We sell drive kits for small CNC mills, routers and cutting tables, and we need a motor for their axes.
Please design a NEMA 34 stepper motor with a keyed shaft and its own cable.

1. Mounting: the machine plate has a 73 mm locating recess, 2 mm deep, and four M6 bolts with washers on a 69.6 mm square. The frame is 86 mm square.
2. Shaft: 14 mm across, reaching 32 mm from the mounting face, for hubs with a 5 mm keyway.
3. Room: at most 145 mm behind the mounting face. The cable outlet may stand out 15 mm on one side.
4. Mass: at most 5 kg, since some axes carry their own motor.
5. Resolution: 200 full steps a revolution, without feedback.
6. Torque: at least 10 N m holding with 6 A in both phases, and at least 3 N m at 600 rpm from our 48 V current-regulated drivers. Top speed is 1,000 rpm.
7. Rotor inertia: at most 4 kg cm², so that light axes start and stop quickly.
8. Shaft loads: 300 N sideways, 10 mm from the mounting face, and 60 N endways in either direction, with the motor in any position.
9. Life: 20,000 hours at up to 1,000 rpm without lubrication in service.
10. Heat: full current in both phases without a time limit, in a 40 °C workshop, with class B insulation (130 °C).
11. Protection: IP40.
12. Cable: four cores with bare ends for screw terminals. A 50 N pull must not reach the joints inside.
13. Volume and price: 30,000 a year, for the middle of the market. Cost matters, but lost steps cost us more.
14. Making: we have machining, grinding, winding, painting and assembly. Our regular suppliers cover castings, forgings, plastics, rubber, pressings, sheet metal, extrusions, heat treatment, plating, cable and catalogue parts.

The designer's answer:

## What the axis asks of the motor

Nothing corrects a lost step, so torque and a true rotor come first. I aim for 12 N m, to leave room above the 10 N m asked, and size the load path for 12.

The bearing centres lie 110 mm apart. The 300 N side load acts 18 mm in front of the front one, which therefore carries 300 × 128 / 110 = 349 N.

A revolution of 200 steps needs 50 rotor teeth at four steps a tooth. Eight poles stand 45°, or 6.25 tooth pitches, apart. That leaves the second phase a quarter tooth out of line, which is one 1.8° step.

## Fitting 12 N m into an 86 mm square

The rotor is 47.8 mm across with 80 mm of toothed steel. At 12 N m its surface carries 12 / (2 × π/4 × 0.0478² × 0.08) = 42 kPa of mean shear. That is high, so the magnets have to be strong and the air gap small.

| Choice | Taken | Alternative | Why it loses |
|---|---|---|---|
| Outer wall | The bare stator stack, clamped between two caps | Stack in a 3 mm housing | With the same slots, the yoke falls from 5.5 to 2.5 mm |
| Rotor magnets | Four, each between two 10 mm cores | One, between two 40 mm cores | 1.3 T × 1,270 mm² over a 6,000 mm² rim gives at most 0.28 T, a quarter of what four magnets can give |
| Bore | 48 mm | 56 mm, with a shorter rotor for the same torque | Inertia rises to about 4.2 kg cm²; slots fall from 11 to 7 mm deep |
| Length | 129 mm | The full 145 mm | About 0.7 kg more steel and copper breaks the 5 kg limit |
| Winding | 23 turns a coil | 30 turns | Fills 0.60 of the slot room, and torque at speed falls by a quarter |

Each magnet makes one of its cores north and the other south, half a tooth apart. The core's keyway lies a quarter tooth off a gap, so one stamping serves both poles: the south cores are turned over. Shaft and rotor key are non-magnetic stainless, because ordinary steel would short the magnets.

The stator has six teeth a pole at 7.1° against the rotor's 7.2°. The mismatch cuts the detent that would make the motor run roughly.

## Copper against speed

At 600 rpm the 48 V supply limits the current, and torque then falls as turns are added. Hence few turns and thick wire. At 1.18 mm the wire carries 6 / 1.09 = 5.5 A/mm². Twenty-three turns put 25 mm² of copper into the 55 mm² beside the needle's lane, a fill of 0.46 that a winding needle can lay.

A phase has about 22 m of wire, so 0.0175 × 22 / 1.09 = 0.35 ohm. Both phases lose 2 × 6² × 0.35 = 25 W cold and about 36 W at 130 °C.

## Keeping a 0.1 mm gap open

Rotor and stator are 0.1 mm apart. Each cap centres itself in the stator bore, the same honed surface that faces the rotor, on a 47.98 mm spigot. Spigot and bearing pocket are turned in one chucking. Journals, core seat and shaft extension are ground in one holding between centres.

Play, run-out, heat and magnetic pull may still use an estimated 0.085 mm of the gap.

## Bearings without play

Two 6203 bearings are pressed on the shaft and slide in the caps. Two nested wave washers push the rear outer ring forward with 2 × 70 = 140 N. The end load and about 13 N of rotor weight add to 73 N, so the rotor stays put in any position.

A harder push flattens the washers after 1.4 mm. The first core stands 1.5 mm from the rear spigot, but the bearing's width tolerance of 0.12 mm can use up the difference. The rear spigot must be shortened.

## Carrying the torque out

- **Cores to shaft:** a 0.02 mm press fit and one 90 mm key through all eight cores.
- **Shaft to hub:** a 5 × 5 × 25 key. At 12 N m it presses on the keyway's side with 12 / 0.0053 = 2,260 N over 57 mm², or 40 MPa.
- **Stator to flange:** four M4 × 120 screws at 2 N m, about 2 / (0.2 × 0.004) = 2,500 N each. Friction at the joint faces holds 4 × 2,500 × 0.15 × 0.042 = 63 N m.

The screw heads sink into notches, 1.4 mm below the mounting face. Recessed corners along the stack let the M6 bolts and a long hex key in from behind.

## How the pieces are made

| Piece | Count | Material | Process | What it asks of the shape |
|---|---|---|---|---|
| Stator | 1 | Electrical steel M400-50A | 0.5 mm stampings, seam welded, painted, bore honed | One section; grooves for the welds |
| Rotor core | 8 | Electrical steel M400-50A | 0.5 mm stampings, interlocked, bore honed, teeth ground | One section; stock on bore and teeth |
| Front and rear cap | 1 each | Aluminium A380 | Die-cast, turned, drilled; the rear one tapped | Draft, even walls, stock on the turned seats |
| Shaft | 1 | Stainless steel 303 | Turned, milled, ground | Centre holes, grinding reliefs |
| Slot liner | 8 | Polyester film | Die-cut, folded hot | One strip, open at the slot's mouth |
| Insulator | 2 | PA6-GF30 V0 | Injection moulded | Draft, no undercut |
| Coil | 8 | Copper winding | Needle-wound in place, varnished | A 3 mm lane between coils |
| Cable hood | 1 | PA6-GF30 | Injection moulded | Even walls, open toward the motor |
| Label | 1 | Polyester film | Printed, die-cut | Round corners, room for the hot-surface sign |

At 30,000 a year, dies and moulds pay for themselves. On the castings, machining is kept to the holes and the faces that centre or seat something.

Bought: magnets, bearings, shims, wave washers, keys, screws, hood washers, cable ties and cable.

## Order of assembly

1. Slide the liners into the stator, set an insulator on each end and wind the coils.
2. Solder the crossovers and cable leads, set them in the varnish and draw a tie round the cable's jacket.
3. Lay the wave washers in the rear cap and fit it to the stator, with the leads through its port.
4. Fit the rotor key to the shaft. Press on the cores up to the collar, gluing a magnet into each pair; add shims and bearings.
5. Guide the rotor in, fit the front cap and tighten the tie screws crosswise.
6. Screw down the hood, fit the shaft key with its shipping tie, and stick on the label.

## Check against the brief

1. **Mounting:** met in nominal size. Pilot 73 × 1.6 mm, 6.5 mm holes on 69.6 mm, flange 86 mm. The pilot's fit isn't toleranced yet and must be.
2. **Shaft:** met. 14 mm across, 32 mm long, 5 mm key.
3. **Room:** met. 129 mm long; the hood stands out 11 mm.
4. **Mass:** about 4.5 kg by estimate; to be weighed.
5. **Steps:** met, 200.
6. **Torque:** to be tested. I estimate 12 N m holding and 3.4 N m at 600 rpm. The second has little margin and depends on the inductance, about 6.3 mH by estimate. If it misses, turns must come off, at some cost in holding torque.
7. **Inertia:** met. Cores 2.8, magnets 0.2 and shaft 0.1 make 3.1 kg cm².
8. **Shaft loads:** met for strength; the air gap under side load is open. Where the keyway cuts it, the shaft counts as a bar 11 mm across and sees 12 / (π/16 × 0.011³) = 46 MPa in torsion. The 13.6 mm neck at the front bearing's edge sees 24 MPa in torsion and 15 MPa in bending. With a notch factor of 3, the neck reaches √(45² + 3 × 72²) = 133 MPa and the keyway, on the full 14 mm, √3 × 3 × 22 = 114 MPa; 303 endures about 240 MPa. Preload exceeds end load and rotor weight.
9. **Life:** met for fatigue. With a 9,500 N rating and 600 N equivalent load, (9,500 / 600)³ gives 3,970 million revolutions, or 66,000 hours at 1,000 rpm. Grease life when hot is to be worked out from the maker's curve, then tested; if short, the bearings need a hotter-rated grease.
10. **Heat:** to be tested. The cable's leads lie on the windings, so its cores and jacket are cross-linked polyolefin rated for 150 °C, 20 °C above the winding's limit. PVC costs less, but its 105 °C falls 25 °C short of that limit. The pull test must be made with this cable. 36 W from 0.052 m² at 10 W/m²K puts the case near 110 °C in still air, 20 °C under the winding's limit. The winding's rise above the case must fit in that and isn't worked out; if it doesn't, the motor needs more copper or cooling surface. Bolting to metal cools the case; iron loss at speed heats it. A case that hot burns a hand at a touch, so the label carries a hot-surface sign 20 mm high beside the ratings. That takes 60 × 25 mm; a label 12 mm wide would halve the sign. Before release the kit's manual must demand a ventilated guard on the machine wherever a hand can reach the case. A guard also holds heat in, so before release the motor must pass its heat test inside one.
11. **IP40:** to be tested. The gap round the shaft is 0.5 mm.
12. **Cable:** four bare cores, met. The pull is to be tested. Two arches squeeze the jacket, and the tie bears on a rib.
13. **Price:** not costed; that takes suppliers' quotes.
14. **Making:** open. Seam welding and notched magnets aren't among the listed skills and supplies, so sources must be found.

Weak spots:

- The 0.085 mm taken from the air gap is a statistical sum, so every motor must be turned by hand before it ships. The sum omits the give of shaft and bearings under the 300 N side load, which must be added before release; if the total reaches 0.1 mm, the gap must grow.
- With the washers flat, only a nominal 0.1 mm is left between core and spigot, less than the bearing's width tolerance.
- The low resistance keeps the motor cooler, but it must never run from a driver that doesn't regulate current.

design.py (build123d, millimetres) builds the pieces and their assembly, and ends with product, the parts list, where each made piece names the folder of its shop programs. Its other words: bodies: what moves as one, the first standing still; joins: how the copies of a body hold; joints: a tree, each at 0 in the pose drawn; flexible: thin and springy; order: each copy with the way it comes from, and how far; show: about six seconds of the product at work; stands: false if it is held, hung or bolted down; mounted: what a wall, door or bench holds; in_place: wound, tied or threaded where it sits; yearly: how many are made in a year; spec: the ratings, loads, sizes and flows of such a product; harnesses: wires and cables with their ends, holds and runs, cut to length; tolerances: datums, sizes and fits that matter, by piece.

FILE: design.py
"""NEMA 34 hybrid stepper motor: two phases, 1.8 degrees a step, 6 A, 12 N m."""

import math

from build123d import *


# Frame. Stations are measured along the axis from the rear face.
SIDE = 86
FLAT = 57  # between the corner recesses
LOBE_R, RECESS_R = 3, 6
CAP_L, STACK_L = 17, 95
STACK_END = CAP_L + STACK_L
BODY_L = STACK_END + CAP_L
TIE_AT = (24.5, 37)  # one tie screw to a side
TIE_D, TIE_HOLE, TIE_L = 4, 4.5, 120

# Stator: laminations of 0.5, drawn as one solid
SEAM_PITCH, SEAM_R, SEAM_DEPTH = 33, 2, 0.4  # grooves that take the welds, without their beads
POLES, POLE_W = 8, 12
BORE, SHOE, YOKE = 48, 26.5, 37.5  # shoe and yoke bound the slots, from the axis
SLOT_R, MOUTH = 1, 3  # the winding needle, 2.4 across, runs in a lane as wide as the mouth
POLE_TEETH, POLE_PITCH, POLE_GAP = 6, 7.1, 1.95  # a pitch under the rotor's 7.2 cuts the detent
TOOTH_DEPTH, TOOTH_FLANK, TOOTH_ROOT_R = 1.2, 25, 0.3  # stator and rotor teeth widen toward their roots

# Rotor: four magnets, each between two cores that stand half a tooth apart
AIR_GAP = 0.1  # takes the play and run-out of spigot, pocket, bearing, seat and core
ROTOR_D = BORE - 2 * AIR_GAP
TEETH, TOOTH_GAP = 50, 1.8
SETS, CORE_L, CORE_BORE = 4, 10, 20
MAGNET_D, MAGNET_BORE, MAGNET_L = 45, 20.2, 2  # centred by the seat
SET_L = 2 * CORE_L + MAGNET_L
ROTOR_AT = 20.5  # clear of the rear spigot with the wave washers pushed flat

# Bearings 6203, with shims DIN 988 and two nested wave washers
BEARING_BORE, BEARING_D, BEARING_W, RING_D, BALL_D = 17, 40, 12, 24.4, 6.7
SHIM_D, SHIM_T = 24, 1  # chosen to suit the stack's length
WAVE_D, WAVE_BORE, WAVE_T, WAVE_H = 39.6, 33.2, 0.5, 1.9  # each 3.55 high when free and 70 N as fitted
WAVE_ROOM = WAVE_H + WAVE_T
REAR_BEARING_AT, FRONT_BEARING_AT = 5, 115

# Shaft: NEMA 34 extension 14 x 32, keyway to DIN 6885
SHAFT_D, SHAFT_END = 14, BODY_L + 32
JOURNAL_D, SEAT_D = BEARING_BORE + 0.005, CORE_BORE + 0.02  # ground for press fits, the journals k5
COLLAR_D, COLLAR_AT = 22, REAR_BEARING_AT + BEARING_W + SHIM_T  # stops the first core
SEAT_TO, SEAT_LEAD, SEAT_NOSE = FRONT_BEARING_AT - SHIM_T, 3, 19.6  # a long taper leads the cores on
JOURNAL_END = FRONT_BEARING_AT + BEARING_W - 0.5  # ends inside the bearing, clear of the front cap
SHAFT_CHAMFER, CENTRE_D = 0.5, 4  # centre holes for grinding
NECK_W, NECK_DEPTH = 0.9, 0.2  # grinding reliefs
KEY_W, KEY_L, KEYWAY_DEPTH, KEY_ANGLE = 5, 25, 3, 150
KEYWAY_W = KEY_W - 0.03  # P9, grips the key
KEY_FLOOR = SHAFT_D / 2 - KEYWAY_DEPTH
INDEX_H, INDEX_L, INDEX_AT, INDEX_FLOOR = 3, 90, 23.5, 8.7  # a low key through all the cores
CORE_KEY_PLAY, MAGNET_KEY_PLAY = 0.04, 0.6
BAND_W, BAND_T, BAND_HEAD, BAND_AT = 2.5, 1, (3.6, 5, 4.7), 152

# Caps, measured from the joint face
DRAFT, CORE_DRAFT, PIN_DRAFT, STOCK = 1.2, 2.5, 1.8, 0.5
EDGE_R, ROOT_R = 1.5, 1
WALL, FLOOR, LOBE_CORE = 3.5, 2.5, 4.5
SPIGOT_D, SPIGOT_L, HUB_CLEAR = BORE - 0.02, 2, 0.2  # centres the cap in the stator's bore
POCKET_D, RELIEF_D, RELIEF_DEPTH = BEARING_D + 0.02, 32, 0.5  # the floor bears on the outer ring only
LEAD_W, LEAD_L = 0.3, 0.5  # lead-ins of spigot and pocket
FRONT_POCKET = FRONT_BEARING_AT + BEARING_W - STACK_END
REAR_POCKET = CAP_L - REAR_BEARING_AT + WAVE_ROOM
EAR_T, EAR_R = 10, 5
MOUNT_PITCH, MOUNT_HOLE = 69.6, 6.5  # NEMA 34
SPOT_D = 12.4  # clears the blend behind each ear for an M6 washer ISO 7089, flush with the cast face
PILOT_D, PILOT_H = 73, 1.6  # NEMA 34
SHAFT_HOLE = 15
NOTCH_W, NOTCH_DEPTH, NOTCH_R = 11, 4.5, 2  # round the heads of the tie screws
TIE_CORE, TIE_LEAD = 3.3, 9  # tap drill, depth of the cored lead
PORT_W, PORT_DEPTH = 14, 13.5  # lets the leads out

# Slot liners, insulators and coils
LINER_T, LINER_PLAY, LINER_END = 0.25, 0.05, 1  # each liner runs through the stack and on into both insulators
PLATE_T, RIM_T, RIM_H, RIM_DRAFT = 1.5, 1, 8, 0.5
LINING, COIL_BUILD, EYE_R = LINER_T + LINER_PLAY, 6.5, 0.8
AMPS, TURNS = 6, 23  # the copper fills under half of the room beside the needle's lane
WIRE_D = 1.18

# Cable hood and label
HOOD_L, HOOD_W, HOOD_H, HOOD_WALL, HOOD_DRAFT = 24, 20, 11, 2.5, 1
HOOD_HEEL, HOOD_SLOPE_L = 5.5, 9
HOOD_SCREW_AT, HOOD_SCREW_PITCH, HOOD_SCREW_D, HOOD_SCREW_L = 11, 25, 3, 6
LUG_W, LUG_T, LUG_HOLE, HEAD_ROOM = 9, 1.8, 3.4, 7.6
WASHER_D, WASHER_BORE, WASHER_T = 7, 3.2, 0.5
CABLE_D = 6.2
ARCH, ARCH_LEAN, ARCH_R = 5, 12, 0.6  # squeezes the jacket by a fifth, and opens to its full width
RIB_AT, RIB_T, RIB_DRAFT = 18, 2, 0.5  # a second arch behind the front wall
STOP_BORE, STOP_AT = CABLE_D - 0.6, RIB_AT - BAND_HEAD[2] / 2  # a tie bites into the jacket and bears on the rib
LABEL_L, LABEL_W, LABEL_T, LABEL_R = 60, 25, 0.1, 1  # room for a hot-surface sign 20 high; lies between the weld grooves

UP = (Align.CENTER, Align.CENTER, Align.MIN)
DOWN = (Align.CENTER, Align.CENTER, Align.MAX)


def slope(degrees):
    return math.tan(math.radians(degrees))


def extrude_drafted(amount, angle, mode=Mode.ADD):
    """Extrudes the last sketch along z, narrowing by the angle. Its walls stay true planes and cones."""
    prisms = extrude(amount=amount, mode=Mode.PRIVATE).solids()
    start = prisms[0].faces().sort_by(Axis.Z)[0 if amount > 0 else -1].center()
    neutral = Plane(start, z_dir=(0, 0, amount))
    add([prism.draft(prism.faces().filter_by(Plane.XY, reverse=True), neutral, angle) for prism in prisms], mode=mode)


def tie_places(hand=1):
    """The four tie screws as seen from the front, or with hand -1 from the rear."""
    return [Vector(TIE_AT[0], hand * TIE_AT[1]).rotate(Axis.Z, 90 * k) for k in range(4)]


def outline(side=SIDE):
    """The square frame with its four recessed corners."""
    with BuildSketch() as frame:
        RectangleRounded(side, FLAT, LOBE_R)
        RectangleRounded(FLAT, side, LOBE_R)
        fillet(frame.vertices().sort_by_distance((0, 0, 0))[:4], RECESS_R)
    return frame.sketch


def octagon(apothem, mode=Mode.ADD):
    return RegularPolygon(apothem, POLES, major_radius=False, rotation=180 / POLES, mode=mode)


def slots(inset=0):
    """The eight winding slots between shoes, poles and yoke."""
    with BuildSketch() as room:
        octagon(YOKE - inset)
        octagon(SHOE + inset, Mode.SUBTRACT)
        with PolarLocations(SHOE, POLES):
            Rectangle(SHOE, POLE_W + 2 * inset, mode=Mode.SUBTRACT)
        fillet(room.vertices(), SLOT_R - inset)
    return room.sketch


def tooth_gap(width):
    """The gap between two teeth. It has this width at their tips, at x = 0, and narrows along x."""
    with BuildSketch() as gap:
        Trapezoid(width + 2 * TOOTH_DEPTH * slope(TOOTH_FLANK), 2 * TOOTH_DEPTH, 90 - TOOTH_FLANK, rotation=-90)
        fillet(gap.vertices().group_by(Axis.X)[-1], TOOTH_ROOT_R)
    return gap.sketch


def make_stator(bore=BORE):
    with BuildPart() as stator:
        with BuildSketch():
            add(outline())
            add(slots(), mode=Mode.SUBTRACT)
            Circle(bore / 2, mode=Mode.SUBTRACT)
            with PolarLocations(SHOE, POLES, 180 / POLES):
                Rectangle(2 * (SHOE - BORE / 2) + MOUTH, MOUTH, mode=Mode.SUBTRACT)
            for pole in range(POLES):
                first = 360 / POLES * pole - POLE_PITCH * (POLE_TEETH - 2) / 2
                with PolarLocations(BORE / 2, POLE_TEETH - 1, first, POLE_PITCH * (POLE_TEETH - 1)):
                    add(tooth_gap(POLE_GAP), mode=Mode.SUBTRACT)
            with Locations(*tie_places()):
                Circle(TIE_HOLE / 2, mode=Mode.SUBTRACT)
            with PolarLocations(SIDE / 2 + SEAM_R - SEAM_DEPTH, 4), GridLocations(0, SEAM_PITCH, 1, 2):
                Circle(SEAM_R, mode=Mode.SUBTRACT)
        extrude(amount=STACK_L)
    return stator.part


def make_liner():
    """Film folded to the slot between poles 0 and 1, open at the mouth."""
    with BuildPart() as liner:
        with BuildSketch():
            add(slots())
            add(slots(LINER_T), mode=Mode.SUBTRACT)
            with PolarLocations(SHOE, 1, 180 / POLES):
                Rectangle(YOKE - SHOE, MOUTH, mode=Mode.SUBTRACT)
            Polygon((0, 0), (SIDE, 0), (SIDE, SIDE), align=None, mode=Mode.INTERSECT)
        extrude(amount=STACK_L / 2 + LINER_END, both=True)
    return liner.part


def make_insulator():
    """A bar over the end of each pole, between two rims that hold the turns. The ends of the liners locate it."""
    with BuildPart() as bar:
        with BuildSketch(Plane.YZ.offset(SHOE - RIM_T / 2)) as section:
            Rectangle(POLE_W - 2 * LINER_PLAY, PLATE_T, align=(Align.CENTER, Align.MIN))
            fillet(section.vertices().group_by(Axis.Y)[-1], EYE_R)
        extrude(amount=YOKE - SHOE + RIM_T)
    with BuildPart() as insulator:
        for inside in (SHOE - LINER_PLAY - RIM_T, YOKE + LINER_PLAY):
            with BuildSketch():
                octagon(inside + RIM_T)
                octagon(inside, Mode.SUBTRACT)
            extrude_drafted(RIM_H, RIM_DRAFT)
        with BuildSketch(), PolarLocations(SHOE + 2, POLES, 180 / POLES):
            Rectangle(2 * MOUTH, MOUTH)
        extrude_drafted(RIM_H, -RIM_DRAFT, mode=Mode.SUBTRACT)
        with PolarLocations(0, POLES):
            add(bar.part)
    return insulator.part


def make_coil():
    """The wedge that the turns may fill, round a pole that points along x. It leaves the needle's lane free."""
    eye_l = STACK_L + 2 * PLATE_T
    lane = MOUTH / math.cos(math.pi / POLES)
    with BuildPart() as coil:
        for x in (SHOE + LINING, YOKE - LINING):
            with BuildSketch(Plane.YZ.offset(x)):
                RectangleRounded(2 * x * slope(180 / POLES) - lane, eye_l + 2 * COIL_BUILD, EYE_R + COIL_BUILD)
        loft(ruled=True)
        with BuildSketch(Plane.YZ):
            RectangleRounded(POLE_W + 2 * LINING, eye_l, EYE_R)
        extrude(amount=YOKE, mode=Mode.SUBTRACT)
        fillet(coil.faces().filter_by(Axis.X).edges(), EYE_R)
    return coil.part


def keyed_bore(diameter, play):
    with BuildSketch() as bore:
        Circle(diameter / 2)
        RectangleRounded(INDEX_FLOOR + INDEX_H + 0.5, KEY_W + play, 0.4, align=(Align.MIN, Align.CENTER))
    return bore.sketch


def make_rotor_core(stock=0):
    """The keyway lies a quarter tooth off a gap, so that a core turned over stands half a tooth from its mate."""
    with BuildPart() as core:
        with BuildSketch():
            Circle(ROTOR_D / 2 + stock)
            add(keyed_bore(CORE_BORE - 2 * stock, CORE_KEY_PLAY), mode=Mode.SUBTRACT)
            with PolarLocations(ROTOR_D / 2, TEETH, 90 / TEETH):
                add(tooth_gap(TOOTH_GAP), rotation=180, mode=Mode.SUBTRACT)
        extrude(amount=CORE_L / 2, both=True)
    return core.part


def make_shaft():
    """Non-magnetic, so that it doesn't short the magnets. z is the station."""
    steps = [(JOURNAL_D, REAR_BEARING_AT, COLLAR_AT), (COLLAR_D, COLLAR_AT, ROTOR_AT), (SEAT_D, ROTOR_AT, SEAT_TO - SEAT_LEAD), (JOURNAL_D, SEAT_TO, JOURNAL_END), (SHAFT_D, JOURNAL_END, SHAFT_END)]
    centre_depth = CENTRE_D / 2 / slope(30)
    with BuildPart() as shaft:
        for diameter, start, end in steps:
            with Locations((0, 0, start)):
                Cylinder(diameter / 2, end - start, align=UP)
        with Locations((0, 0, SEAT_TO)):
            Cone(SEAT_D / 2, SEAT_NOSE / 2, SEAT_LEAD, align=DOWN)
        chamfer([face.outer_wire().edge() for face in shaft.faces().filter_by(Plane.XY) if round(face.center().Z, 1) not in (ROTOR_AT, SEAT_TO)], SHAFT_CHAMFER)
        for diameter, start in ((JOURNAL_D, COLLAR_AT - NECK_W), (SEAT_D, ROTOR_AT), (JOURNAL_D, SEAT_TO), (SHAFT_D, JOURNAL_END)):
            with Locations((0, 0, start)):
                add(make_ring(COLLAR_D, diameter - 2 * NECK_DEPTH, NECK_W), mode=Mode.SUBTRACT)
        with Locations(Pos(Z=REAR_BEARING_AT), Pos(Z=SHAFT_END) * Rot(X=180)):
            Cone(CENTRE_D / 2, 0, centre_depth, align=UP, mode=Mode.SUBTRACT)
        for floor, start, end in ((KEY_FLOOR, SHAFT_END - KEY_L, SHAFT_END), (INDEX_FLOOR, INDEX_AT, SEAT_TO)):  # both keyways are open to the front
            with BuildSketch(Plane.YZ.offset(floor)), Locations((0, end)):
                SlotOverall(2 * (end - start), KEYWAY_W, rotation=90)
            extrude(amount=KEY_W, mode=Mode.SUBTRACT)
    return shaft.part


def hub(end):
    """The bearing hub as cast, from the spigot's tip to z = end."""
    with BuildPart() as boss:
        with BuildSketch(Plane.XY.offset(-SPIGOT_L)):
            Circle(SPIGOT_D / 2 + STOCK)
        extrude_drafted(SPIGOT_L + end, -CORE_DRAFT)
    return boss.part


def coil_room(hand):
    """The cored hollow round the hub, and a cored hole in each lobe that has no screw."""
    with BuildPart() as room:
        with BuildSketch(Plane.XY.offset(-STOCK)) as rim:
            octagon(SIDE / 2 - WALL)
            fillet(rim.vertices(), 4)
        extrude_drafted(STOCK + CAP_L - FLOOR, CORE_DRAFT)
        add(hub(CAP_L), mode=Mode.SUBTRACT)
        fillet(room.faces().sort_by(Axis.Z)[-1].edges(), ROOT_R)
        with BuildSketch(Plane.XY.offset(-STOCK)), Locations(*tie_places(-hand)):
            Circle(LOBE_CORE / 2)
        extrude_drafted(STOCK + CAP_L - FLOOR, PIN_DRAFT)
    return room.part


def cored_pocket(depth):
    """The bearing pocket as cast, with the relief under the inner ring."""
    with BuildPart() as pocket:
        with BuildSketch(Plane.XY.offset(-SPIGOT_L)):
            Circle(POCKET_D / 2 - STOCK / 2)
        extrude_drafted(SPIGOT_L + depth - STOCK, CORE_DRAFT)
        fillet(pocket.edges().sort_by(Axis.Z)[-1], ROOT_R)
        with BuildSketch(Plane.XY.offset(depth - STOCK)):
            Circle(RELIEF_D / 2)
        extrude_drafted(STOCK + RELIEF_DEPTH, 30)
    return pocket.part


def turned_seats(depth):
    """What the lathe takes off a cap in one chucking: joint face, spigot and bearing pocket, with their lead-ins."""
    spigot, pocket, tip = SPIGOT_D / 2, POCKET_D / 2, -SPIGOT_L
    with BuildPart() as chips:
        with BuildSketch(Plane.XZ):
            Polygon((spigot, HUB_CLEAR), (spigot, tip + LEAD_L), (spigot - LEAD_W, tip), (SIDE, tip), (SIDE, 0), (SHOE, 0), (SHOE, HUB_CLEAR), align=None)
            Polygon((0, depth), (0, tip), (pocket + LEAD_W, tip), (pocket, tip + LEAD_L), (pocket, depth), align=None)
        revolve(axis=Axis.Z)
    return chips.part


def front_outside():
    """What the cover die forms: flange, pilot and the notches for the screw heads."""
    rim = Vector(TIE_AT[0], SIDE / 2)
    with BuildPart() as notch:
        with BuildSketch(Plane.XY.offset(CAP_L - NOTCH_DEPTH)) as mouth:
            with Locations(rim):
                SlotOverall(2 * (rim.Y - TIE_AT[1]) + NOTCH_W, NOTCH_W, rotation=90)
                Rectangle(2 * NOTCH_W, NOTCH_W, align=(Align.CENTER, Align.MIN))
            fillet(mouth.vertices().sort_by_distance(rim)[:2], NOTCH_R)
        extrude_drafted(NOTCH_DEPTH + STOCK, -CORE_DRAFT)
        fillet(notch.faces().sort_by(Axis.Z)[0].edges(), ROOT_R / 2)
    with BuildPart() as flange:
        with BuildSketch(Plane.XY.offset(-STOCK)):
            RectangleRounded(SIDE, SIDE, EAR_R)
        extrude_drafted(CAP_L + 2 * STOCK, DRAFT)
        with PolarLocations(0, 4):
            add(notch.part, mode=Mode.SUBTRACT)
        fillet(flange.faces().sort_by(Axis.Z)[-1].edges(), EDGE_R)
        with BuildSketch(Plane.XY.offset(CAP_L + STOCK)):
            Circle(PILOT_D / 2 + STOCK)
        extrude_drafted(PILOT_H, CORE_DRAFT)
    return flange.part


def front_casting():
    neck_l = CAP_L - EAR_T
    with BuildPart() as corners:  # recesses behind the ears
        with BuildSketch(Plane.XY.offset(-STOCK)):
            Rectangle(SIDE + 10, SIDE + 10)
        extrude(amount=STOCK + neck_l)
        with BuildSketch(Plane.XY.offset(-STOCK)):
            add(outline(SIDE + STOCK))
        extrude_drafted(STOCK + neck_l, -CORE_DRAFT, mode=Mode.SUBTRACT)
        fillet(corners.faces().sort_by(Axis.Z)[-1].inner_wires()[0].edges(), ROOT_R)
    with BuildPart() as room:  # the hollow, less a pad behind each notch
        add(coil_room(1))
        with BuildSketch(Plane.XY.offset(CAP_L - NOTCH_DEPTH - FLOOR)), Locations(*tie_places()):
            Circle(NOTCH_W / 2 + 2)
        extrude_drafted(NOTCH_DEPTH + FLOOR, -CORE_DRAFT, mode=Mode.SUBTRACT)
    with BuildPart() as casting:
        add([front_outside(), hub(0)])
        add([corners.part, room.part, cored_pocket(FRONT_POCKET)], mode=Mode.SUBTRACT)
        with BuildSketch(Plane.XY.offset(neck_l)), GridLocations(MOUNT_PITCH, MOUNT_PITCH, 2, 2):
            Circle(MOUNT_HOLE / 2 - STOCK / 2)
        extrude_drafted(EAR_T + STOCK, CORE_DRAFT, mode=Mode.SUBTRACT)
        with BuildSketch(Plane.XY.offset(-STOCK)), Locations(*tie_places()):
            Circle(TIE_HOLE / 2 - STOCK / 2)
        extrude_drafted(CAP_L, PIN_DRAFT, mode=Mode.SUBTRACT)
        with BuildSketch(Plane.XY.offset(FRONT_POCKET)):
            Circle(SHAFT_HOLE / 2 - STOCK)
        extrude_drafted(EAR_T, CORE_DRAFT, mode=Mode.SUBTRACT)
    return casting.part


def make_front_cap():
    with BuildPart() as cap:
        add(front_casting())
        add(turned_seats(FRONT_POCKET), mode=Mode.SUBTRACT)
        with BuildSketch(Plane.XZ):  # mounting face and pilot
            Polygon((SIDE, CAP_L), (SIDE, 2 * CAP_L), (0, 2 * CAP_L), (0, CAP_L + PILOT_H), (PILOT_D / 2, CAP_L + PILOT_H), (PILOT_D / 2, CAP_L), align=None)
        revolve(axis=Axis.Z, mode=Mode.SUBTRACT)
        Hole(SHAFT_HOLE / 2)
        with GridLocations(MOUNT_PITCH, MOUNT_PITCH, 2, 2):
            Hole(MOUNT_HOLE / 2)
            Cylinder(SPOT_D / 2, CAP_L - EAR_T, align=UP, mode=Mode.SUBTRACT)
        with Locations(*tie_places()):
            Hole(TIE_HOLE / 2)
    return cap.part


def rear_outside():
    with BuildPart() as body:
        with BuildSketch(Plane.XY.offset(-STOCK)):
            add(outline())
        extrude_drafted(STOCK + CAP_L, DRAFT)
        fillet(body.faces().sort_by(Axis.Z)[-1].edges(), EDGE_R)
    return body.part


def rear_casting():
    with BuildPart() as casting:
        add([rear_outside(), hub(0)])
        add([coil_room(-1), cored_pocket(REAR_POCKET)], mode=Mode.SUBTRACT)
        with BuildSketch(Plane.XY.offset(-STOCK)), Locations(*tie_places(-1)):
            Circle(TIE_CORE / 2 - 0.1)
        extrude_drafted(TIE_LEAD, PIN_DRAFT, mode=Mode.SUBTRACT)
        with BuildSketch(Plane.YZ.offset(WALL + 2 - SIDE / 2)) as port:
            with Locations((0, -STOCK)):
                Trapezoid(PORT_W, PORT_DEPTH + STOCK, 90 - CORE_DRAFT, align=(Align.CENTER, Align.MIN))
            fillet(port.vertices().group_by(Axis.Y)[-1], 2)
        extrude(amount=-2 * WALL, mode=Mode.SUBTRACT)
    return casting.part


def make_rear_cap():
    with BuildPart() as cap:
        add(rear_casting())
        add(turned_seats(REAR_POCKET), mode=Mode.SUBTRACT)
        with Locations(*tie_places(-1)):  # M4, tapped through
            Hole(TIE_D / 2)
        with BuildSketch(Plane.YZ.offset(-SIDE / 2)), Locations((0, CAP_L - HOOD_SCREW_AT)), GridLocations(HOOD_SCREW_PITCH, 0, 2, 1):  # M3
            Circle(HOOD_SCREW_D / 2)
        extrude(amount=WALL + 2, mode=Mode.SUBTRACT)
    return cap.part


def hood_block(inset):
    """The hood's sloped block, or with an inset the room inside it. x is the station, z points away from the motor."""
    rise = (HOOD_H - HOOD_HEEL) / HOOD_SLOPE_L
    heel = HOOD_HEEL - inset * math.hypot(1, rise)
    with BuildPart() as block:
        with BuildSketch(Plane.XY.offset(-1)), Locations((HOOD_L / 2, 0)):
            RectangleRounded(HOOD_L - 2 * inset, HOOD_W - 2 * inset, 1)
        extrude_drafted(1 + HOOD_H - inset, HOOD_DRAFT)
        split(bisect_by=Plane((0, 0, heel), z_dir=(-rise, 0, 1)), keep=Keep.BOTTOM)
        fillet(block.edges().filter_by(lambda edge: edge.bounding_box().min.Z > 0), 0.6)
    return block.part


def hood_outside():
    with BuildPart() as shell:
        add(hood_block(0))
        with BuildSketch(Plane.XY.offset(-1)), Locations((HOOD_SCREW_AT, 0)):
            SlotCenterToCenter(HOOD_SCREW_PITCH, LUG_W, rotation=90)
        extrude_drafted(1 + LUG_T, HOOD_DRAFT)
        with BuildSketch(Plane.XY.offset(LUG_T)), Locations((HOOD_SCREW_AT, 0)), GridLocations(0, HOOD_SCREW_PITCH, 1, 2):
            Circle(HEAD_ROOM / 2)
        extrude_drafted(HOOD_H, -HOOD_DRAFT, mode=Mode.SUBTRACT)
    return shell.part


def hood_sole():
    """All that lies under the hood, whose sole follows the rear cap's draft."""
    with BuildPart() as under:
        with BuildSketch(Plane.XZ):
            Polygon((CAP_L - SIDE, -SIDE * slope(DRAFT)), (CAP_L - SIDE, -SIDE), (SIDE, -SIDE), (SIDE, 0), (CAP_L, 0), align=None)
        extrude(amount=SIDE, both=True)
    return under.part


def make_hood():
    """Its screws draw two arches down on the cable's jacket, one in the front wall and one in a rib."""
    apex = ARCH / 2 * (1 + 1 / math.sin(math.radians(ARCH_LEAN)))
    foot = (apex + 1) * slope(ARCH_LEAN)
    with BuildPart() as room:
        add(hood_block(HOOD_WALL))
        with BuildSketch(Plane.XY.offset(-1)), Locations((RIB_AT + RIB_T / 2, 0)):
            Rectangle(RIB_T, HOOD_W)
        extrude_drafted(HOOD_H, -RIB_DRAFT, mode=Mode.SUBTRACT)
    with BuildPart() as hood:
        add(hood_outside())
        add([room.part, hood_sole()], mode=Mode.SUBTRACT)
        with BuildSketch(Plane.YZ.offset(HOOD_L)) as arch:
            Polygon((-foot, -1), (foot, -1), (0, apex), align=None)
            fillet(arch.vertices().sort_by(Axis.Y)[-1], ARCH / 2)
        extrude(amount=CAP_L - HOOD_L, mode=Mode.SUBTRACT)
        fillet(hood.edges(Select.NEW).filter_by(lambda edge: edge.center().Z > 0.1), ARCH_R)
        with Locations((HOOD_SCREW_AT, 0)), GridLocations(0, HOOD_SCREW_PITCH, 1, 2):
            Hole(LUG_HOLE / 2)
    return hood.part


def make_label():
    """Printed with the ratings and the hot-surface sign ISO 7010-W017."""
    with BuildPart() as label:
        with BuildSketch():
            RectangleRounded(LABEL_L, LABEL_W, LABEL_R)
        extrude(amount=LABEL_T)
    return label.part


# Bought parts


def make_ring(outside, bore, length):
    with BuildPart() as ring:
        Cylinder(outside / 2, length, align=UP)
        Hole(bore / 2)
    return ring.part


def make_magnet():
    with BuildPart() as magnet:
        with BuildSketch():
            Circle(MAGNET_D / 2)
            add(keyed_bore(MAGNET_BORE, MAGNET_KEY_PLAY), mode=Mode.SUBTRACT)
        extrude(amount=MAGNET_L)
    return magnet.part


def make_inner_ring():
    with BuildPart() as ring:
        add(make_ring(RING_D, BEARING_BORE, BEARING_W))
        with Locations((0, 0, BEARING_W / 2)):
            Torus((BEARING_D + BEARING_BORE) / 4, BALL_D / 2 + 0.02, mode=Mode.SUBTRACT)
    return ring.part


def make_outer_ring():
    with BuildPart() as ring:
        add(make_ring(BEARING_D, RING_D + 0.5, BEARING_W))
        chamfer(ring.edges().filter_by(GeomType.CIRCLE).group_by(SortBy.RADIUS)[-1], 0.3)
        with Locations((0, 0, BEARING_W / 2)):
            Torus((BEARING_D + BEARING_BORE) / 4, BALL_D / 2)
    return ring.part


def make_wave_washer():
    wave = (WAVE_H - WAVE_T) / 2
    turns = [math.radians(10 * k) for k in range(36)]
    rims = [Edge.make_spline([(d / 2 * math.cos(a), d / 2 * math.sin(a), wave + wave * math.cos(3 * a)) for a in turns], periodic=True) for d in (WAVE_BORE, WAVE_D)]
    with BuildPart() as washer:
        extrude(Face.make_surface_from_curves(*rims), amount=WAVE_T, dir=(0, 0, 1))
    return washer.part


def make_screw(d, length, head_d, head_h):
    """Pan head with a cross recess, ISO 7045."""
    with BuildPart() as screw:
        Cylinder(head_d / 2, head_h, align=UP)
        fillet(screw.edges().sort_by(Axis.Z)[-1], 0.6 * head_h)
        with BuildSketch(Plane.XZ):
            Polygon((-d / 2, head_h), (0, head_h / 4), (d / 2, head_h), align=None)
        blade = extrude(amount=d / 8, both=True, mode=Mode.SUBTRACT)
        add(blade, rotation=(0, 0, 90), mode=Mode.SUBTRACT)
        Cylinder(d / 2, length, align=DOWN)
    return screw.part


def make_key():
    """One end round; the square end is flush with the shaft's end."""
    with BuildPart() as key:
        with BuildSketch(Plane.YZ):
            SlotOverall(2 * KEY_L, KEY_W, rotation=90)
            split(bisect_by=Plane.XZ)
        extrude(amount=KEY_W)
        chamfer(key.edges().filter_by(Axis.Z).group_by(Axis.X)[-1], 0.3)
    return key.part


def make_rotor_key():
    """Non-magnetic, like the shaft."""
    with BuildPart() as key:
        with BuildSketch(Plane.YZ), Locations((0, INDEX_L / 2)):
            SlotOverall(INDEX_L, KEY_W, rotation=90)
        extrude(amount=INDEX_H)
    return key.part


def make_band():
    """A cable tie that keeps the key in for shipping."""
    r, top = SHAFT_D / 2, Vector(KEY_FLOOR + KEY_W, KEY_W / 2)
    turn = math.degrees(math.atan2(top.Y, top.X) + math.acos(r / top.length))
    leaves = Vector(r, 0).rotate(Axis.Z, turn)
    with BuildSketch() as inside:
        Circle(r)
        Polygon((leaves.X, -leaves.Y), (top.X, -top.Y), (top.X, top.Y), (leaves.X, leaves.Y), align=None)
    with BuildPart() as band:
        with BuildSketch():
            offset(inside.sketch, amount=BAND_T)
            add(inside.sketch, mode=Mode.SUBTRACT)
        extrude(amount=BAND_W / 2, both=True)
        with PolarLocations(r + BAND_T / 2, 1, 270 - KEY_ANGLE):  # ratchet head, under the shaft
            Box(*BAND_HEAD, align=(Align.MIN, Align.CENTER, Align.CENTER))
    return band.part


def make_jacket_tie():
    with BuildPart() as tie:
        with Locations((0, 0, -BAND_W / 2)):
            add(make_ring(STOP_BORE + 2 * BAND_T, STOP_BORE, BAND_W))
        with Locations((STOP_BORE / 2 + BAND_T / 2, 0)):
            Box(*BAND_HEAD, align=(Align.MIN, Align.CENTER, Align.CENTER))
    return tie.part


MOTOR = Plane((0, 0, SIDE / 2), x_dir=(0, 1, 0), z_dir=(1, 0, 0)).location
HOOD = Pos(0, -SIDE / 2, SIDE / 2) * Rot(X=90)


def pole_angle(k):
    """Pole 0 faces the cable."""
    return 180 - 360 / POLES * k


def station(z, turn=0):
    return MOTOR * Pos(Z=z) * Rot(Z=turn)


if __name__ == "__main__":
    liner, insulator, coil, core = make_liner(), make_insulator(), make_coil(), make_rotor_core()
    magnet = make_magnet()
    shim = make_ring(SHIM_D, BEARING_BORE + 0.05, SHIM_T)
    inner_ring, outer_ring, wave_washer = make_inner_ring(), make_outer_ring(), make_wave_washer()
    tie_screw = make_screw(TIE_D, TIE_L, 8, 3.1)
    hood_screw = make_screw(HOOD_SCREW_D, HOOD_SCREW_L, 5.6, 2.4)
    washer = make_ring(WASHER_D, WASHER_BORE, WASHER_T)
    lugs = [HOOD * Pos(HOOD_SCREW_AT, side * HOOD_SCREW_PITCH / 2, LUG_T) for side in (-1, 1)]
    # Like poles of neighbouring sets touch, with their teeth in line: N-S, S-N, N-S, S-N. The south cores are turned over.
    cores = [station(ROTOR_AT + CORE_L / 2 + s * SET_L + k * (CORE_L + MAGNET_L), KEY_ANGLE) * Rot(X=(s + k) % 2 * 180) for s in range(SETS) for k in range(2)]
    bearings = [station(REAR_BEARING_AT), station(FRONT_BEARING_AT)]
    assembly = Compound(children=[
        station(CAP_L) * make_stator(),  # Stator-1
        *[station(BODY_L / 2, pole_angle(k)) * liner for k in range(POLES)],  # Slot liner
        station(CAP_L) * Rot(X=180) * insulator,  # Insulator-1
        station(STACK_END) * insulator,  # Insulator-2
        *[station(BODY_L / 2, pole_angle(k)) * coil for k in range(POLES)],  # Coil
        station(CAP_L) * Rot(X=180) * make_rear_cap(),  # Rear cap-1
        station(STACK_END) * make_front_cap(),  # Front cap-1
        *[station(BODY_L - NOTCH_DEPTH) * Pos(place) * tie_screw for place in tie_places()],  # Tie screw
        station(0, KEY_ANGLE) * make_shaft(),  # Shaft-1
        station(INDEX_AT, KEY_ANGLE) * Pos(X=INDEX_FLOOR) * make_rotor_key(),  # Rotor key-1
        *[place * core for place in cores],  # Rotor core
        *[station(ROTOR_AT + s * SET_L + CORE_L, KEY_ANGLE) * magnet for s in range(SETS)],  # Magnet
        *[station(z) * shim for z in (COLLAR_AT - SHIM_T, SEAT_TO)],  # Shim
        *[place * inner_ring for place in bearings],  # Bearing inner ring
        *[place * outer_ring for place in bearings],  # Bearing outer ring
        *[station(REAR_BEARING_AT - WAVE_ROOM + k * WAVE_T) * wave_washer for k in range(2)],  # Wave washer
        station(SHAFT_END, KEY_ANGLE) * Pos(X=KEY_FLOOR) * make_key(),  # Key-1
        station(BAND_AT, KEY_ANGLE) * make_band(),  # Key tie-1
        HOOD * make_hood(),  # Cable hood-1
        HOOD * Pos(STOP_AT, 0, ARCH / 2) * Rot(Y=90, Z=-90) * make_jacket_tie(),  # Jacket tie-1
        *[place * washer for place in lugs],  # Hood washer
        *[place * Pos(Z=WASHER_T) * hood_screw for place in lugs],  # Hood screw
        Pos(BODY_L / 2, 0, SIDE) * make_label(),  # Label-1
    ])


def copies(name, count):
    return [f"{name}-{k + 1}" for k in range(count)]


def put(names, way, travel):
    return {"put": names, "from": way, "travel": travel}


FRONT, REAR, CABLE_SIDE = [1, 0, 0], [-1, 0, 0], [0, -1, 0]
AXIS_AT = [BODY_L, 0, SIDE / 2]
CORES, MAGNETS, COILS = copies("Rotor core", 2 * SETS), copies("Magnet", SETS), copies("Coil", POLES)
LINERS = copies("Slot liner", POLES)
ROTOR_STACK = [name for s in range(SETS) for name in (CORES[2 * s], MAGNETS[s], CORES[2 * s + 1])]

# Wiring. Coils 1, 3, 5, 7 in series are phase A and 2, 4, 6, 8 phase B. All are wound the same way round,
# and linked finish to finish and start to start, so that the poles of a phase are north, south, north, south.
COIL_END = CAP_L - PLATE_T - COIL_BUILD
TAPS = {"start": (29.5, 0), "finish": (35.5, -11)}  # radius and angle at which the wire leaves a coil's rear end
LINK_R = 32.5  # the crossovers pass between them
FORK, STOP, RIB, GRIP = [(x, -(SIDE + ARCH) / 2, SIDE / 2) for x in (STOP_AT - 2, STOP_AT, RIB_AT + RIB_T / 2, HOOD_L - HOOD_WALL / 2)]
LEADS = {"B+": ("red", 1), "B-": ("blue", 7), "A+": ("black", 0), "A-": ("yellow", 6)}  # colour, and the pole at whose start it is soldered
LEAD_WAYS = {  # station, radius and angle: from the joint to where it is glued down, then out through the port
    "A+": [(7.6, 33, 180), (7.4, 36, 180), (7.2, 40.5, 180)],
    "A-": [(6.8, 30.5, 250), (7.1, 32.5, 225), (5.6, 32.5, 207), (4.3, 33.5, 194), (4.6, 38, 184), (7, 43.5, 181)],
    "B+": [(6.9, 29.5, 156), (7.3, 35.5, 174.5), (7.1, 40, 176)],
    "B-": [(6.9, 29.5, 204), (7.3, 35.5, 185.5), (7.1, 40, 184)],
}
HANK = [  # the cable is knotted into three loops for shipping
    (37, -52, 46), (48, -62, 49), (61, -70, 45), (74, -72, 36), (84, -64, 26), (85, -51, 16), (75, -43, 7), (60, -46, 4),
    (50, -59, 6), (47, -72, 16), (54, -80, 28), (69, -80, 33), (83, -74, 25), (84, -61, 15), (74, -50, 10), (58, -47, 11),
    (44, -55, 14), (35, -62, 26), (35, -66, 43), (45, -67, 57), (60, -62, 61), (71, -53, 51), (68, -48, 35), (55, -49, 24),
    (38, -54, 26), (32, -59, 41), (42, -60, 55), (59, -59, 55), (73, -61, 44), (87, -65, 33), (102, -69, 24),
]
JACKET_END, CORE_TIPS = (119, -70, 20), (148, -52, 20)


def polar(z, r, angle):
    return list((station(z, angle) * Pos(X=r)).position)


def coil_end(k, tap, by, out):
    """The start or the finish of coil k. The wire leaves a little to the rear, and by out: (outward, round the motor)."""
    r, angle = TAPS[tap][0], TAPS[tap][1] + pole_angle(k)
    return {"on": COILS[k], "by": by, "at": polar(COIL_END, r, angle), "out": list(Vector(-0.5, *out).rotate(Axis.X, angle))}


def glued(k, at, toward):
    """A wire that is set in the varnish on the end of coil k."""
    return {"by": "glue", "on": COILS[k], "at": at, "along": [0, toward.Y, toward.Z]}


def crossover(k):
    """The tail of coil k in a sleeve, soldered to the like end of coil k + 2 and set in the varnish of the coil between."""
    tap = "start" if k // 2 == 1 else "finish"
    r = (TAPS[tap][0] + LINK_R) / 2
    under, over = polar(COIL_END - 1, r, pole_angle(k + 0.55)), polar(COIL_END - (1.2 if k % 2 else 3), r, pole_angle(k + 1.55))
    first, second = f"{tap} {k + 1}", f"{tap} {k + 3}"
    return {
        "name": f"Crossover {k + 1}-{k + 3}", "after": COILS[-1],
        "ends": {first: coil_end(k, tap, "lead", (0, -1)), second: coil_end(k + 2, tap, "solder", (0, 1))},
        "holds": {"varnish": glued(k + 1, polar(COIL_END - 1.1, LINK_R, pole_angle(k + 1)), Vector(0, 0, -1).rotate(Axis.X, pole_angle(k + 1)))},
        "runs": [{"via": [first, 0, under, "varnish", 0, over, second], "dressed": True}],
        "wires": [[f"{'AB'[k % 2]}{k // 2 + 1}", f"{first}.1", f"{second}.1", "1.1 mm2 PTFE orange", AMPS]],
    }


def motor_cable():
    """Cores and jacket are cross-linked polyolefin (XLPO) for 150 C. The leads are soldered to the ends of the two phases, sleeved, and bedded in the varnish. The driver switches and fuses them."""
    hank = Spline(GRIP, *HANK, JACKET_END, tangents=(FRONT, FRONT), tangent_scalars=(1, 1))
    leaves = {"A+": (1.1, 0), "B+": (0, 1), "A-": (0, -1), "B-": (0, -1)}
    ways = {net: [polar(*point) for point in way] for net, way in LEAD_WAYS.items()}
    return {
        "name": "Motor cable", "after": COILS[-1],
        "ends": {
            **{net: coil_end(k, "start", "solder", leaves[net]) for net, (_, k) in LEADS.items()},
            "driver": {"by": "open", "at": CORE_TIPS, "out": [-0.8, -0.6, 0]},
        },
        "holds": {
            **{f"bed {net}": glued(7 if net == "A-" else 0, at, Vector(on) - Vector(at)) for net, (_, at, on, *_) in ways.items()},
            "fork": {"at": FORK, "along": FRONT},
            "stop": {"by": "Jacket tie-1", "at": STOP, "along": FRONT, "after": "Jacket tie-1"},
            **{name: {"by": "Cable hood-1", "at": at, "along": FRONT, "after": "Cable hood-1"} for name, at in (("rib", RIB), ("grip", GRIP))},
            "tail": {"at": JACKET_END, "along": [1, 0.3, 0]},
        },
        "runs": [
            *[{"via": [net, 0, way[0], f"bed {net}"], "cover": "shrink", "dressed": True} for net, way in ways.items()],
            *[{"via": [f"bed {net}", 0, *way[2:], "fork"], "dressed": True} for net, way in ways.items()],
            {"via": ["fork", 0, "stop", 0, "rib", 0, "grip", 0, *[list(hank @ (n / 100)) for n in range(2, 99)], "tail"], "cover": "black sleeve", "dressed": True},
            {"via": ["tail", 0, "driver"], "dressed": True},
        ],
        "wires": [[net, f"{net}.1", f"driver.{pin}", f"0.75 mm2 XLPO {colour}", AMPS] for pin, (net, (colour, _)) in enumerate(LEADS.items(), 1)],
    }


product = {
    "name": "NEMA 34 hybrid stepper motor",
    "yearly": 30000,
    "pieces": {
        "Stator": {"folder": "stator", "material": "electrical steel M400-50A", "finish": "black paint"},
        "Slot liner": {"folder": "slot_liner", "material": "polyester film", "finish": "white plastic", "flexible": True},
        "Insulator": {"folder": "insulator", "material": "PA6-GF30 V0", "finish": "white plastic"},
        "Coil": {"folder": "coil", "material": "copper winding", "finish": "copper"},
        "Rear cap": {"folder": "rear_cap", "material": "aluminium A380", "finish": "aluminium"},
        "Front cap": {"folder": "front_cap", "material": "aluminium A380", "finish": "aluminium"},
        "Shaft": {"folder": "shaft", "material": "stainless steel 303", "finish": "stainless steel"},
        "Rotor core": {"folder": "rotor_core", "material": "electrical steel M400-50A", "finish": "steel"},
        "Cable hood": {"folder": "cable_hood", "material": "PA6-GF30", "finish": "black plastic"},
        "Label": {"folder": "label", "material": "polyester film", "finish": "white plastic"},
        "Magnet": {"bought": f"ring magnet {MAGNET_D} x {MAGNET_BORE} x {MAGNET_L} with a notch, magnetised along, neodymium N42SH, 150 C", "material": "neodymium magnet", "finish": "nickel", "grams": 18.9},
        "Bearing inner ring": {"bought": "BEARING 6203"},  # 6203-2Z, shielded and greased for life
        "Bearing outer ring": {"bought": "BEARING 6203"},
        "Shim": {"bought": "shim ring 17 x 24 x 1, steel, DIN 988", "material": "steel", "finish": "bright steel", "grams": 1.8},
        "Wave washer": {"bought": "wave spring washer for bearing 6203, 39.6 x 33.2 x 0.5, 70 N", "material": "spring steel", "finish": "bright steel", "grams": 1.4, "flexible": True},
        "Key": {"bought": "parallel key DIN6885 AB 5 x 5 x 25, steel C45", "material": "steel C45", "finish": "bright steel", "grams": 4.8},
        "Rotor key": {"bought": f"low parallel key {KEY_W} x {INDEX_H} x {INDEX_L}, round ends, stainless A4", "material": "stainless steel 316", "finish": "stainless steel", "grams": 10.6},
        "Key tie": {"bought": "cable tie 2.5 x 100, nylon, 80 N", "material": "pa66", "finish": "natural white nylon", "grams": 0.3, "flexible": True},
        "Jacket tie": {"bought": "cable tie 2.5 x 100, heat-stabilised nylon, 80 N", "material": "pa66", "finish": "black plastic", "grams": 0.2, "flexible": True},
        "Hood washer": {"bought": f"ISO7089 M{HOOD_SCREW_D}", "finish": "blackened steel"},
        "Tie screw": {"bought": f"long pan head machine screw M{TIE_D} x {TIE_L}, cross recess, steel 8.8, with locking patch", "material": "steel", "finish": "blackened steel", "grams": 12.5,
                      "threads": [{"male": True, "d": TIE_D, "pitch": 0.7, "from": [0, 0, 25 - TIE_L], "to": [0, 0, -TIE_L]}]},
        "Hood screw": {"bought": f"ISO7045 M{HOOD_SCREW_D}x{HOOD_SCREW_L}", "finish": "blackened steel"},  # with a locking patch
    },
    "tolerances": {  # the seats that centre the rotor in the air gap
        **{cap: {"features": [{"at": [SPIGOT_D / 2, 0, -SPIGOT_L / 2], "size": [-0.01, 0.01], "position": 0.025}, {"at": [POCKET_D / 2, 0, BEARING_W / 2], "size": [-0.01, 0.01]}]} for cap in ("Front cap", "Rear cap")},
        "Shaft": {"features": [{"at": [-JOURNAL_D / 2, 0, z + BEARING_W / 2], "size": "js5"} for z in (REAR_BEARING_AT, FRONT_BEARING_AT)]},  # k5 on the bearing's bore
    },
    "bodies": {
        "frame": ["Stator-1"],
        "rotor": ["Shaft-1", "Rotor key-1", *ROTOR_STACK, *copies("Shim", 2), *copies("Bearing inner ring", 2), "Key-1", "Key tie-1"],
    },
    "joins": [
        *[[name, "Shaft-1", "press"] for name in [*CORES, *copies("Bearing inner ring", 2), "Key-1", "Rotor key-1"]],
        *[[MAGNETS[k // 2], name, "glue"] for k, name in enumerate(CORES)],
        *[[name, end, "glue"] for name in COILS for end in copies("Insulator", 2)],  # wound tight over both and varnished
        *[[name, "Stator-1", "glue"] for name in LINERS],  # by the varnish
        ["Key tie-1", "Shaft-1", "tie"],
        ["Label-1", "Stator-1", "glue"],
    ],
    "joints": [{"name": "shaft", "type": "hinge", "on": "frame", "moves": "rotor", "at": AXIS_AT, "axis": FRONT}],
    "order": [
        {"put": ["Stator-1"]},
        put(LINERS, FRONT, 110),
        put(["Insulator-1"], REAR, 20),
        put(["Insulator-2"], FRONT, 20),
        *[{"put": [name], "in_place": "wound"} for name in COILS],
        {"put": ["Jacket tie-1"], "in_place": "tied"},
        {"group": "rear end", "steps": [{"put": ["Rear cap-1"]}, *[put([name], FRONT, 30) for name in copies("Wave washer", 2)]]},
        put(["@rear end"], REAR, 30),
        {"group": "rotor", "steps": [
            {"put": ["Shaft-1"]},
            put(["Rotor key-1"], FRONT, 150),
            *[put([name], FRONT, 150) for name in ROTOR_STACK],  # over the key, up to the collar
            put(["Shim-1"], REAR, 20),
            put(["Bearing inner ring-1", "Bearing outer ring-1"], REAR, 20),
            put(["Shim-2"], FRONT, 60),
            put(["Bearing inner ring-2", "Bearing outer ring-2"], FRONT, 60),
        ]},
        put(["@rotor"], FRONT, 130),
        put(["Front cap-1"], FRONT, 60),
        put(copies("Tie screw", 4), FRONT, 130),
        put(["Cable hood-1"], CABLE_SIDE, 20),
        put(copies("Hood washer", 2), CABLE_SIDE, 20),
        put(copies("Hood screw", 2), CABLE_SIDE, 20),
        put(["Key-1"], FRONT, 30),
        {"put": ["Key tie-1"], "in_place": "tied"},
        put(["Label-1"], [0, 0, 1], 10),
    ],
    "harnesses": [*[crossover(k) for k in range(POLES - 2)], motor_cable()],
    "show": [
        *[step for k in range(1, 5) for step in ({"move": {"shaft": 45 * k}, "seconds": 0.3}, {"move": {"shaft": 45 * k}, "seconds": 0.2})],
        {"move": {"shaft": 900}, "seconds": 2, "steady": True},
        {"move": {"shaft": 0}, "seconds": 2},
    ],
    "stands": False,
    "mounted": ["Front cap-1"],
    "spec": {
        "size": [SHAFT_END, None, SIDE],
        "grams": 4500,
        "volts": 48,  # the chopper driver's supply
        "watts": 54,
        "ip": 40,
        "loads": [
            {"joint": "shaft", "newton_metres": 12},
            {"on": "Shaft-1", "newtons": 300, "way": [0, 0, -1], "at": [BODY_L + 10, 0, SIDE / 2]},
            {"on": "Shaft-1", "newtons": 60, "way": REAR, "at": [SHAFT_END, 0, SIDE / 2]},
        ],
        "mates": [["Front cap-1", "NEMA 34 motor"], ["Shaft-1", "keyed shaft 14"]],
    },
}
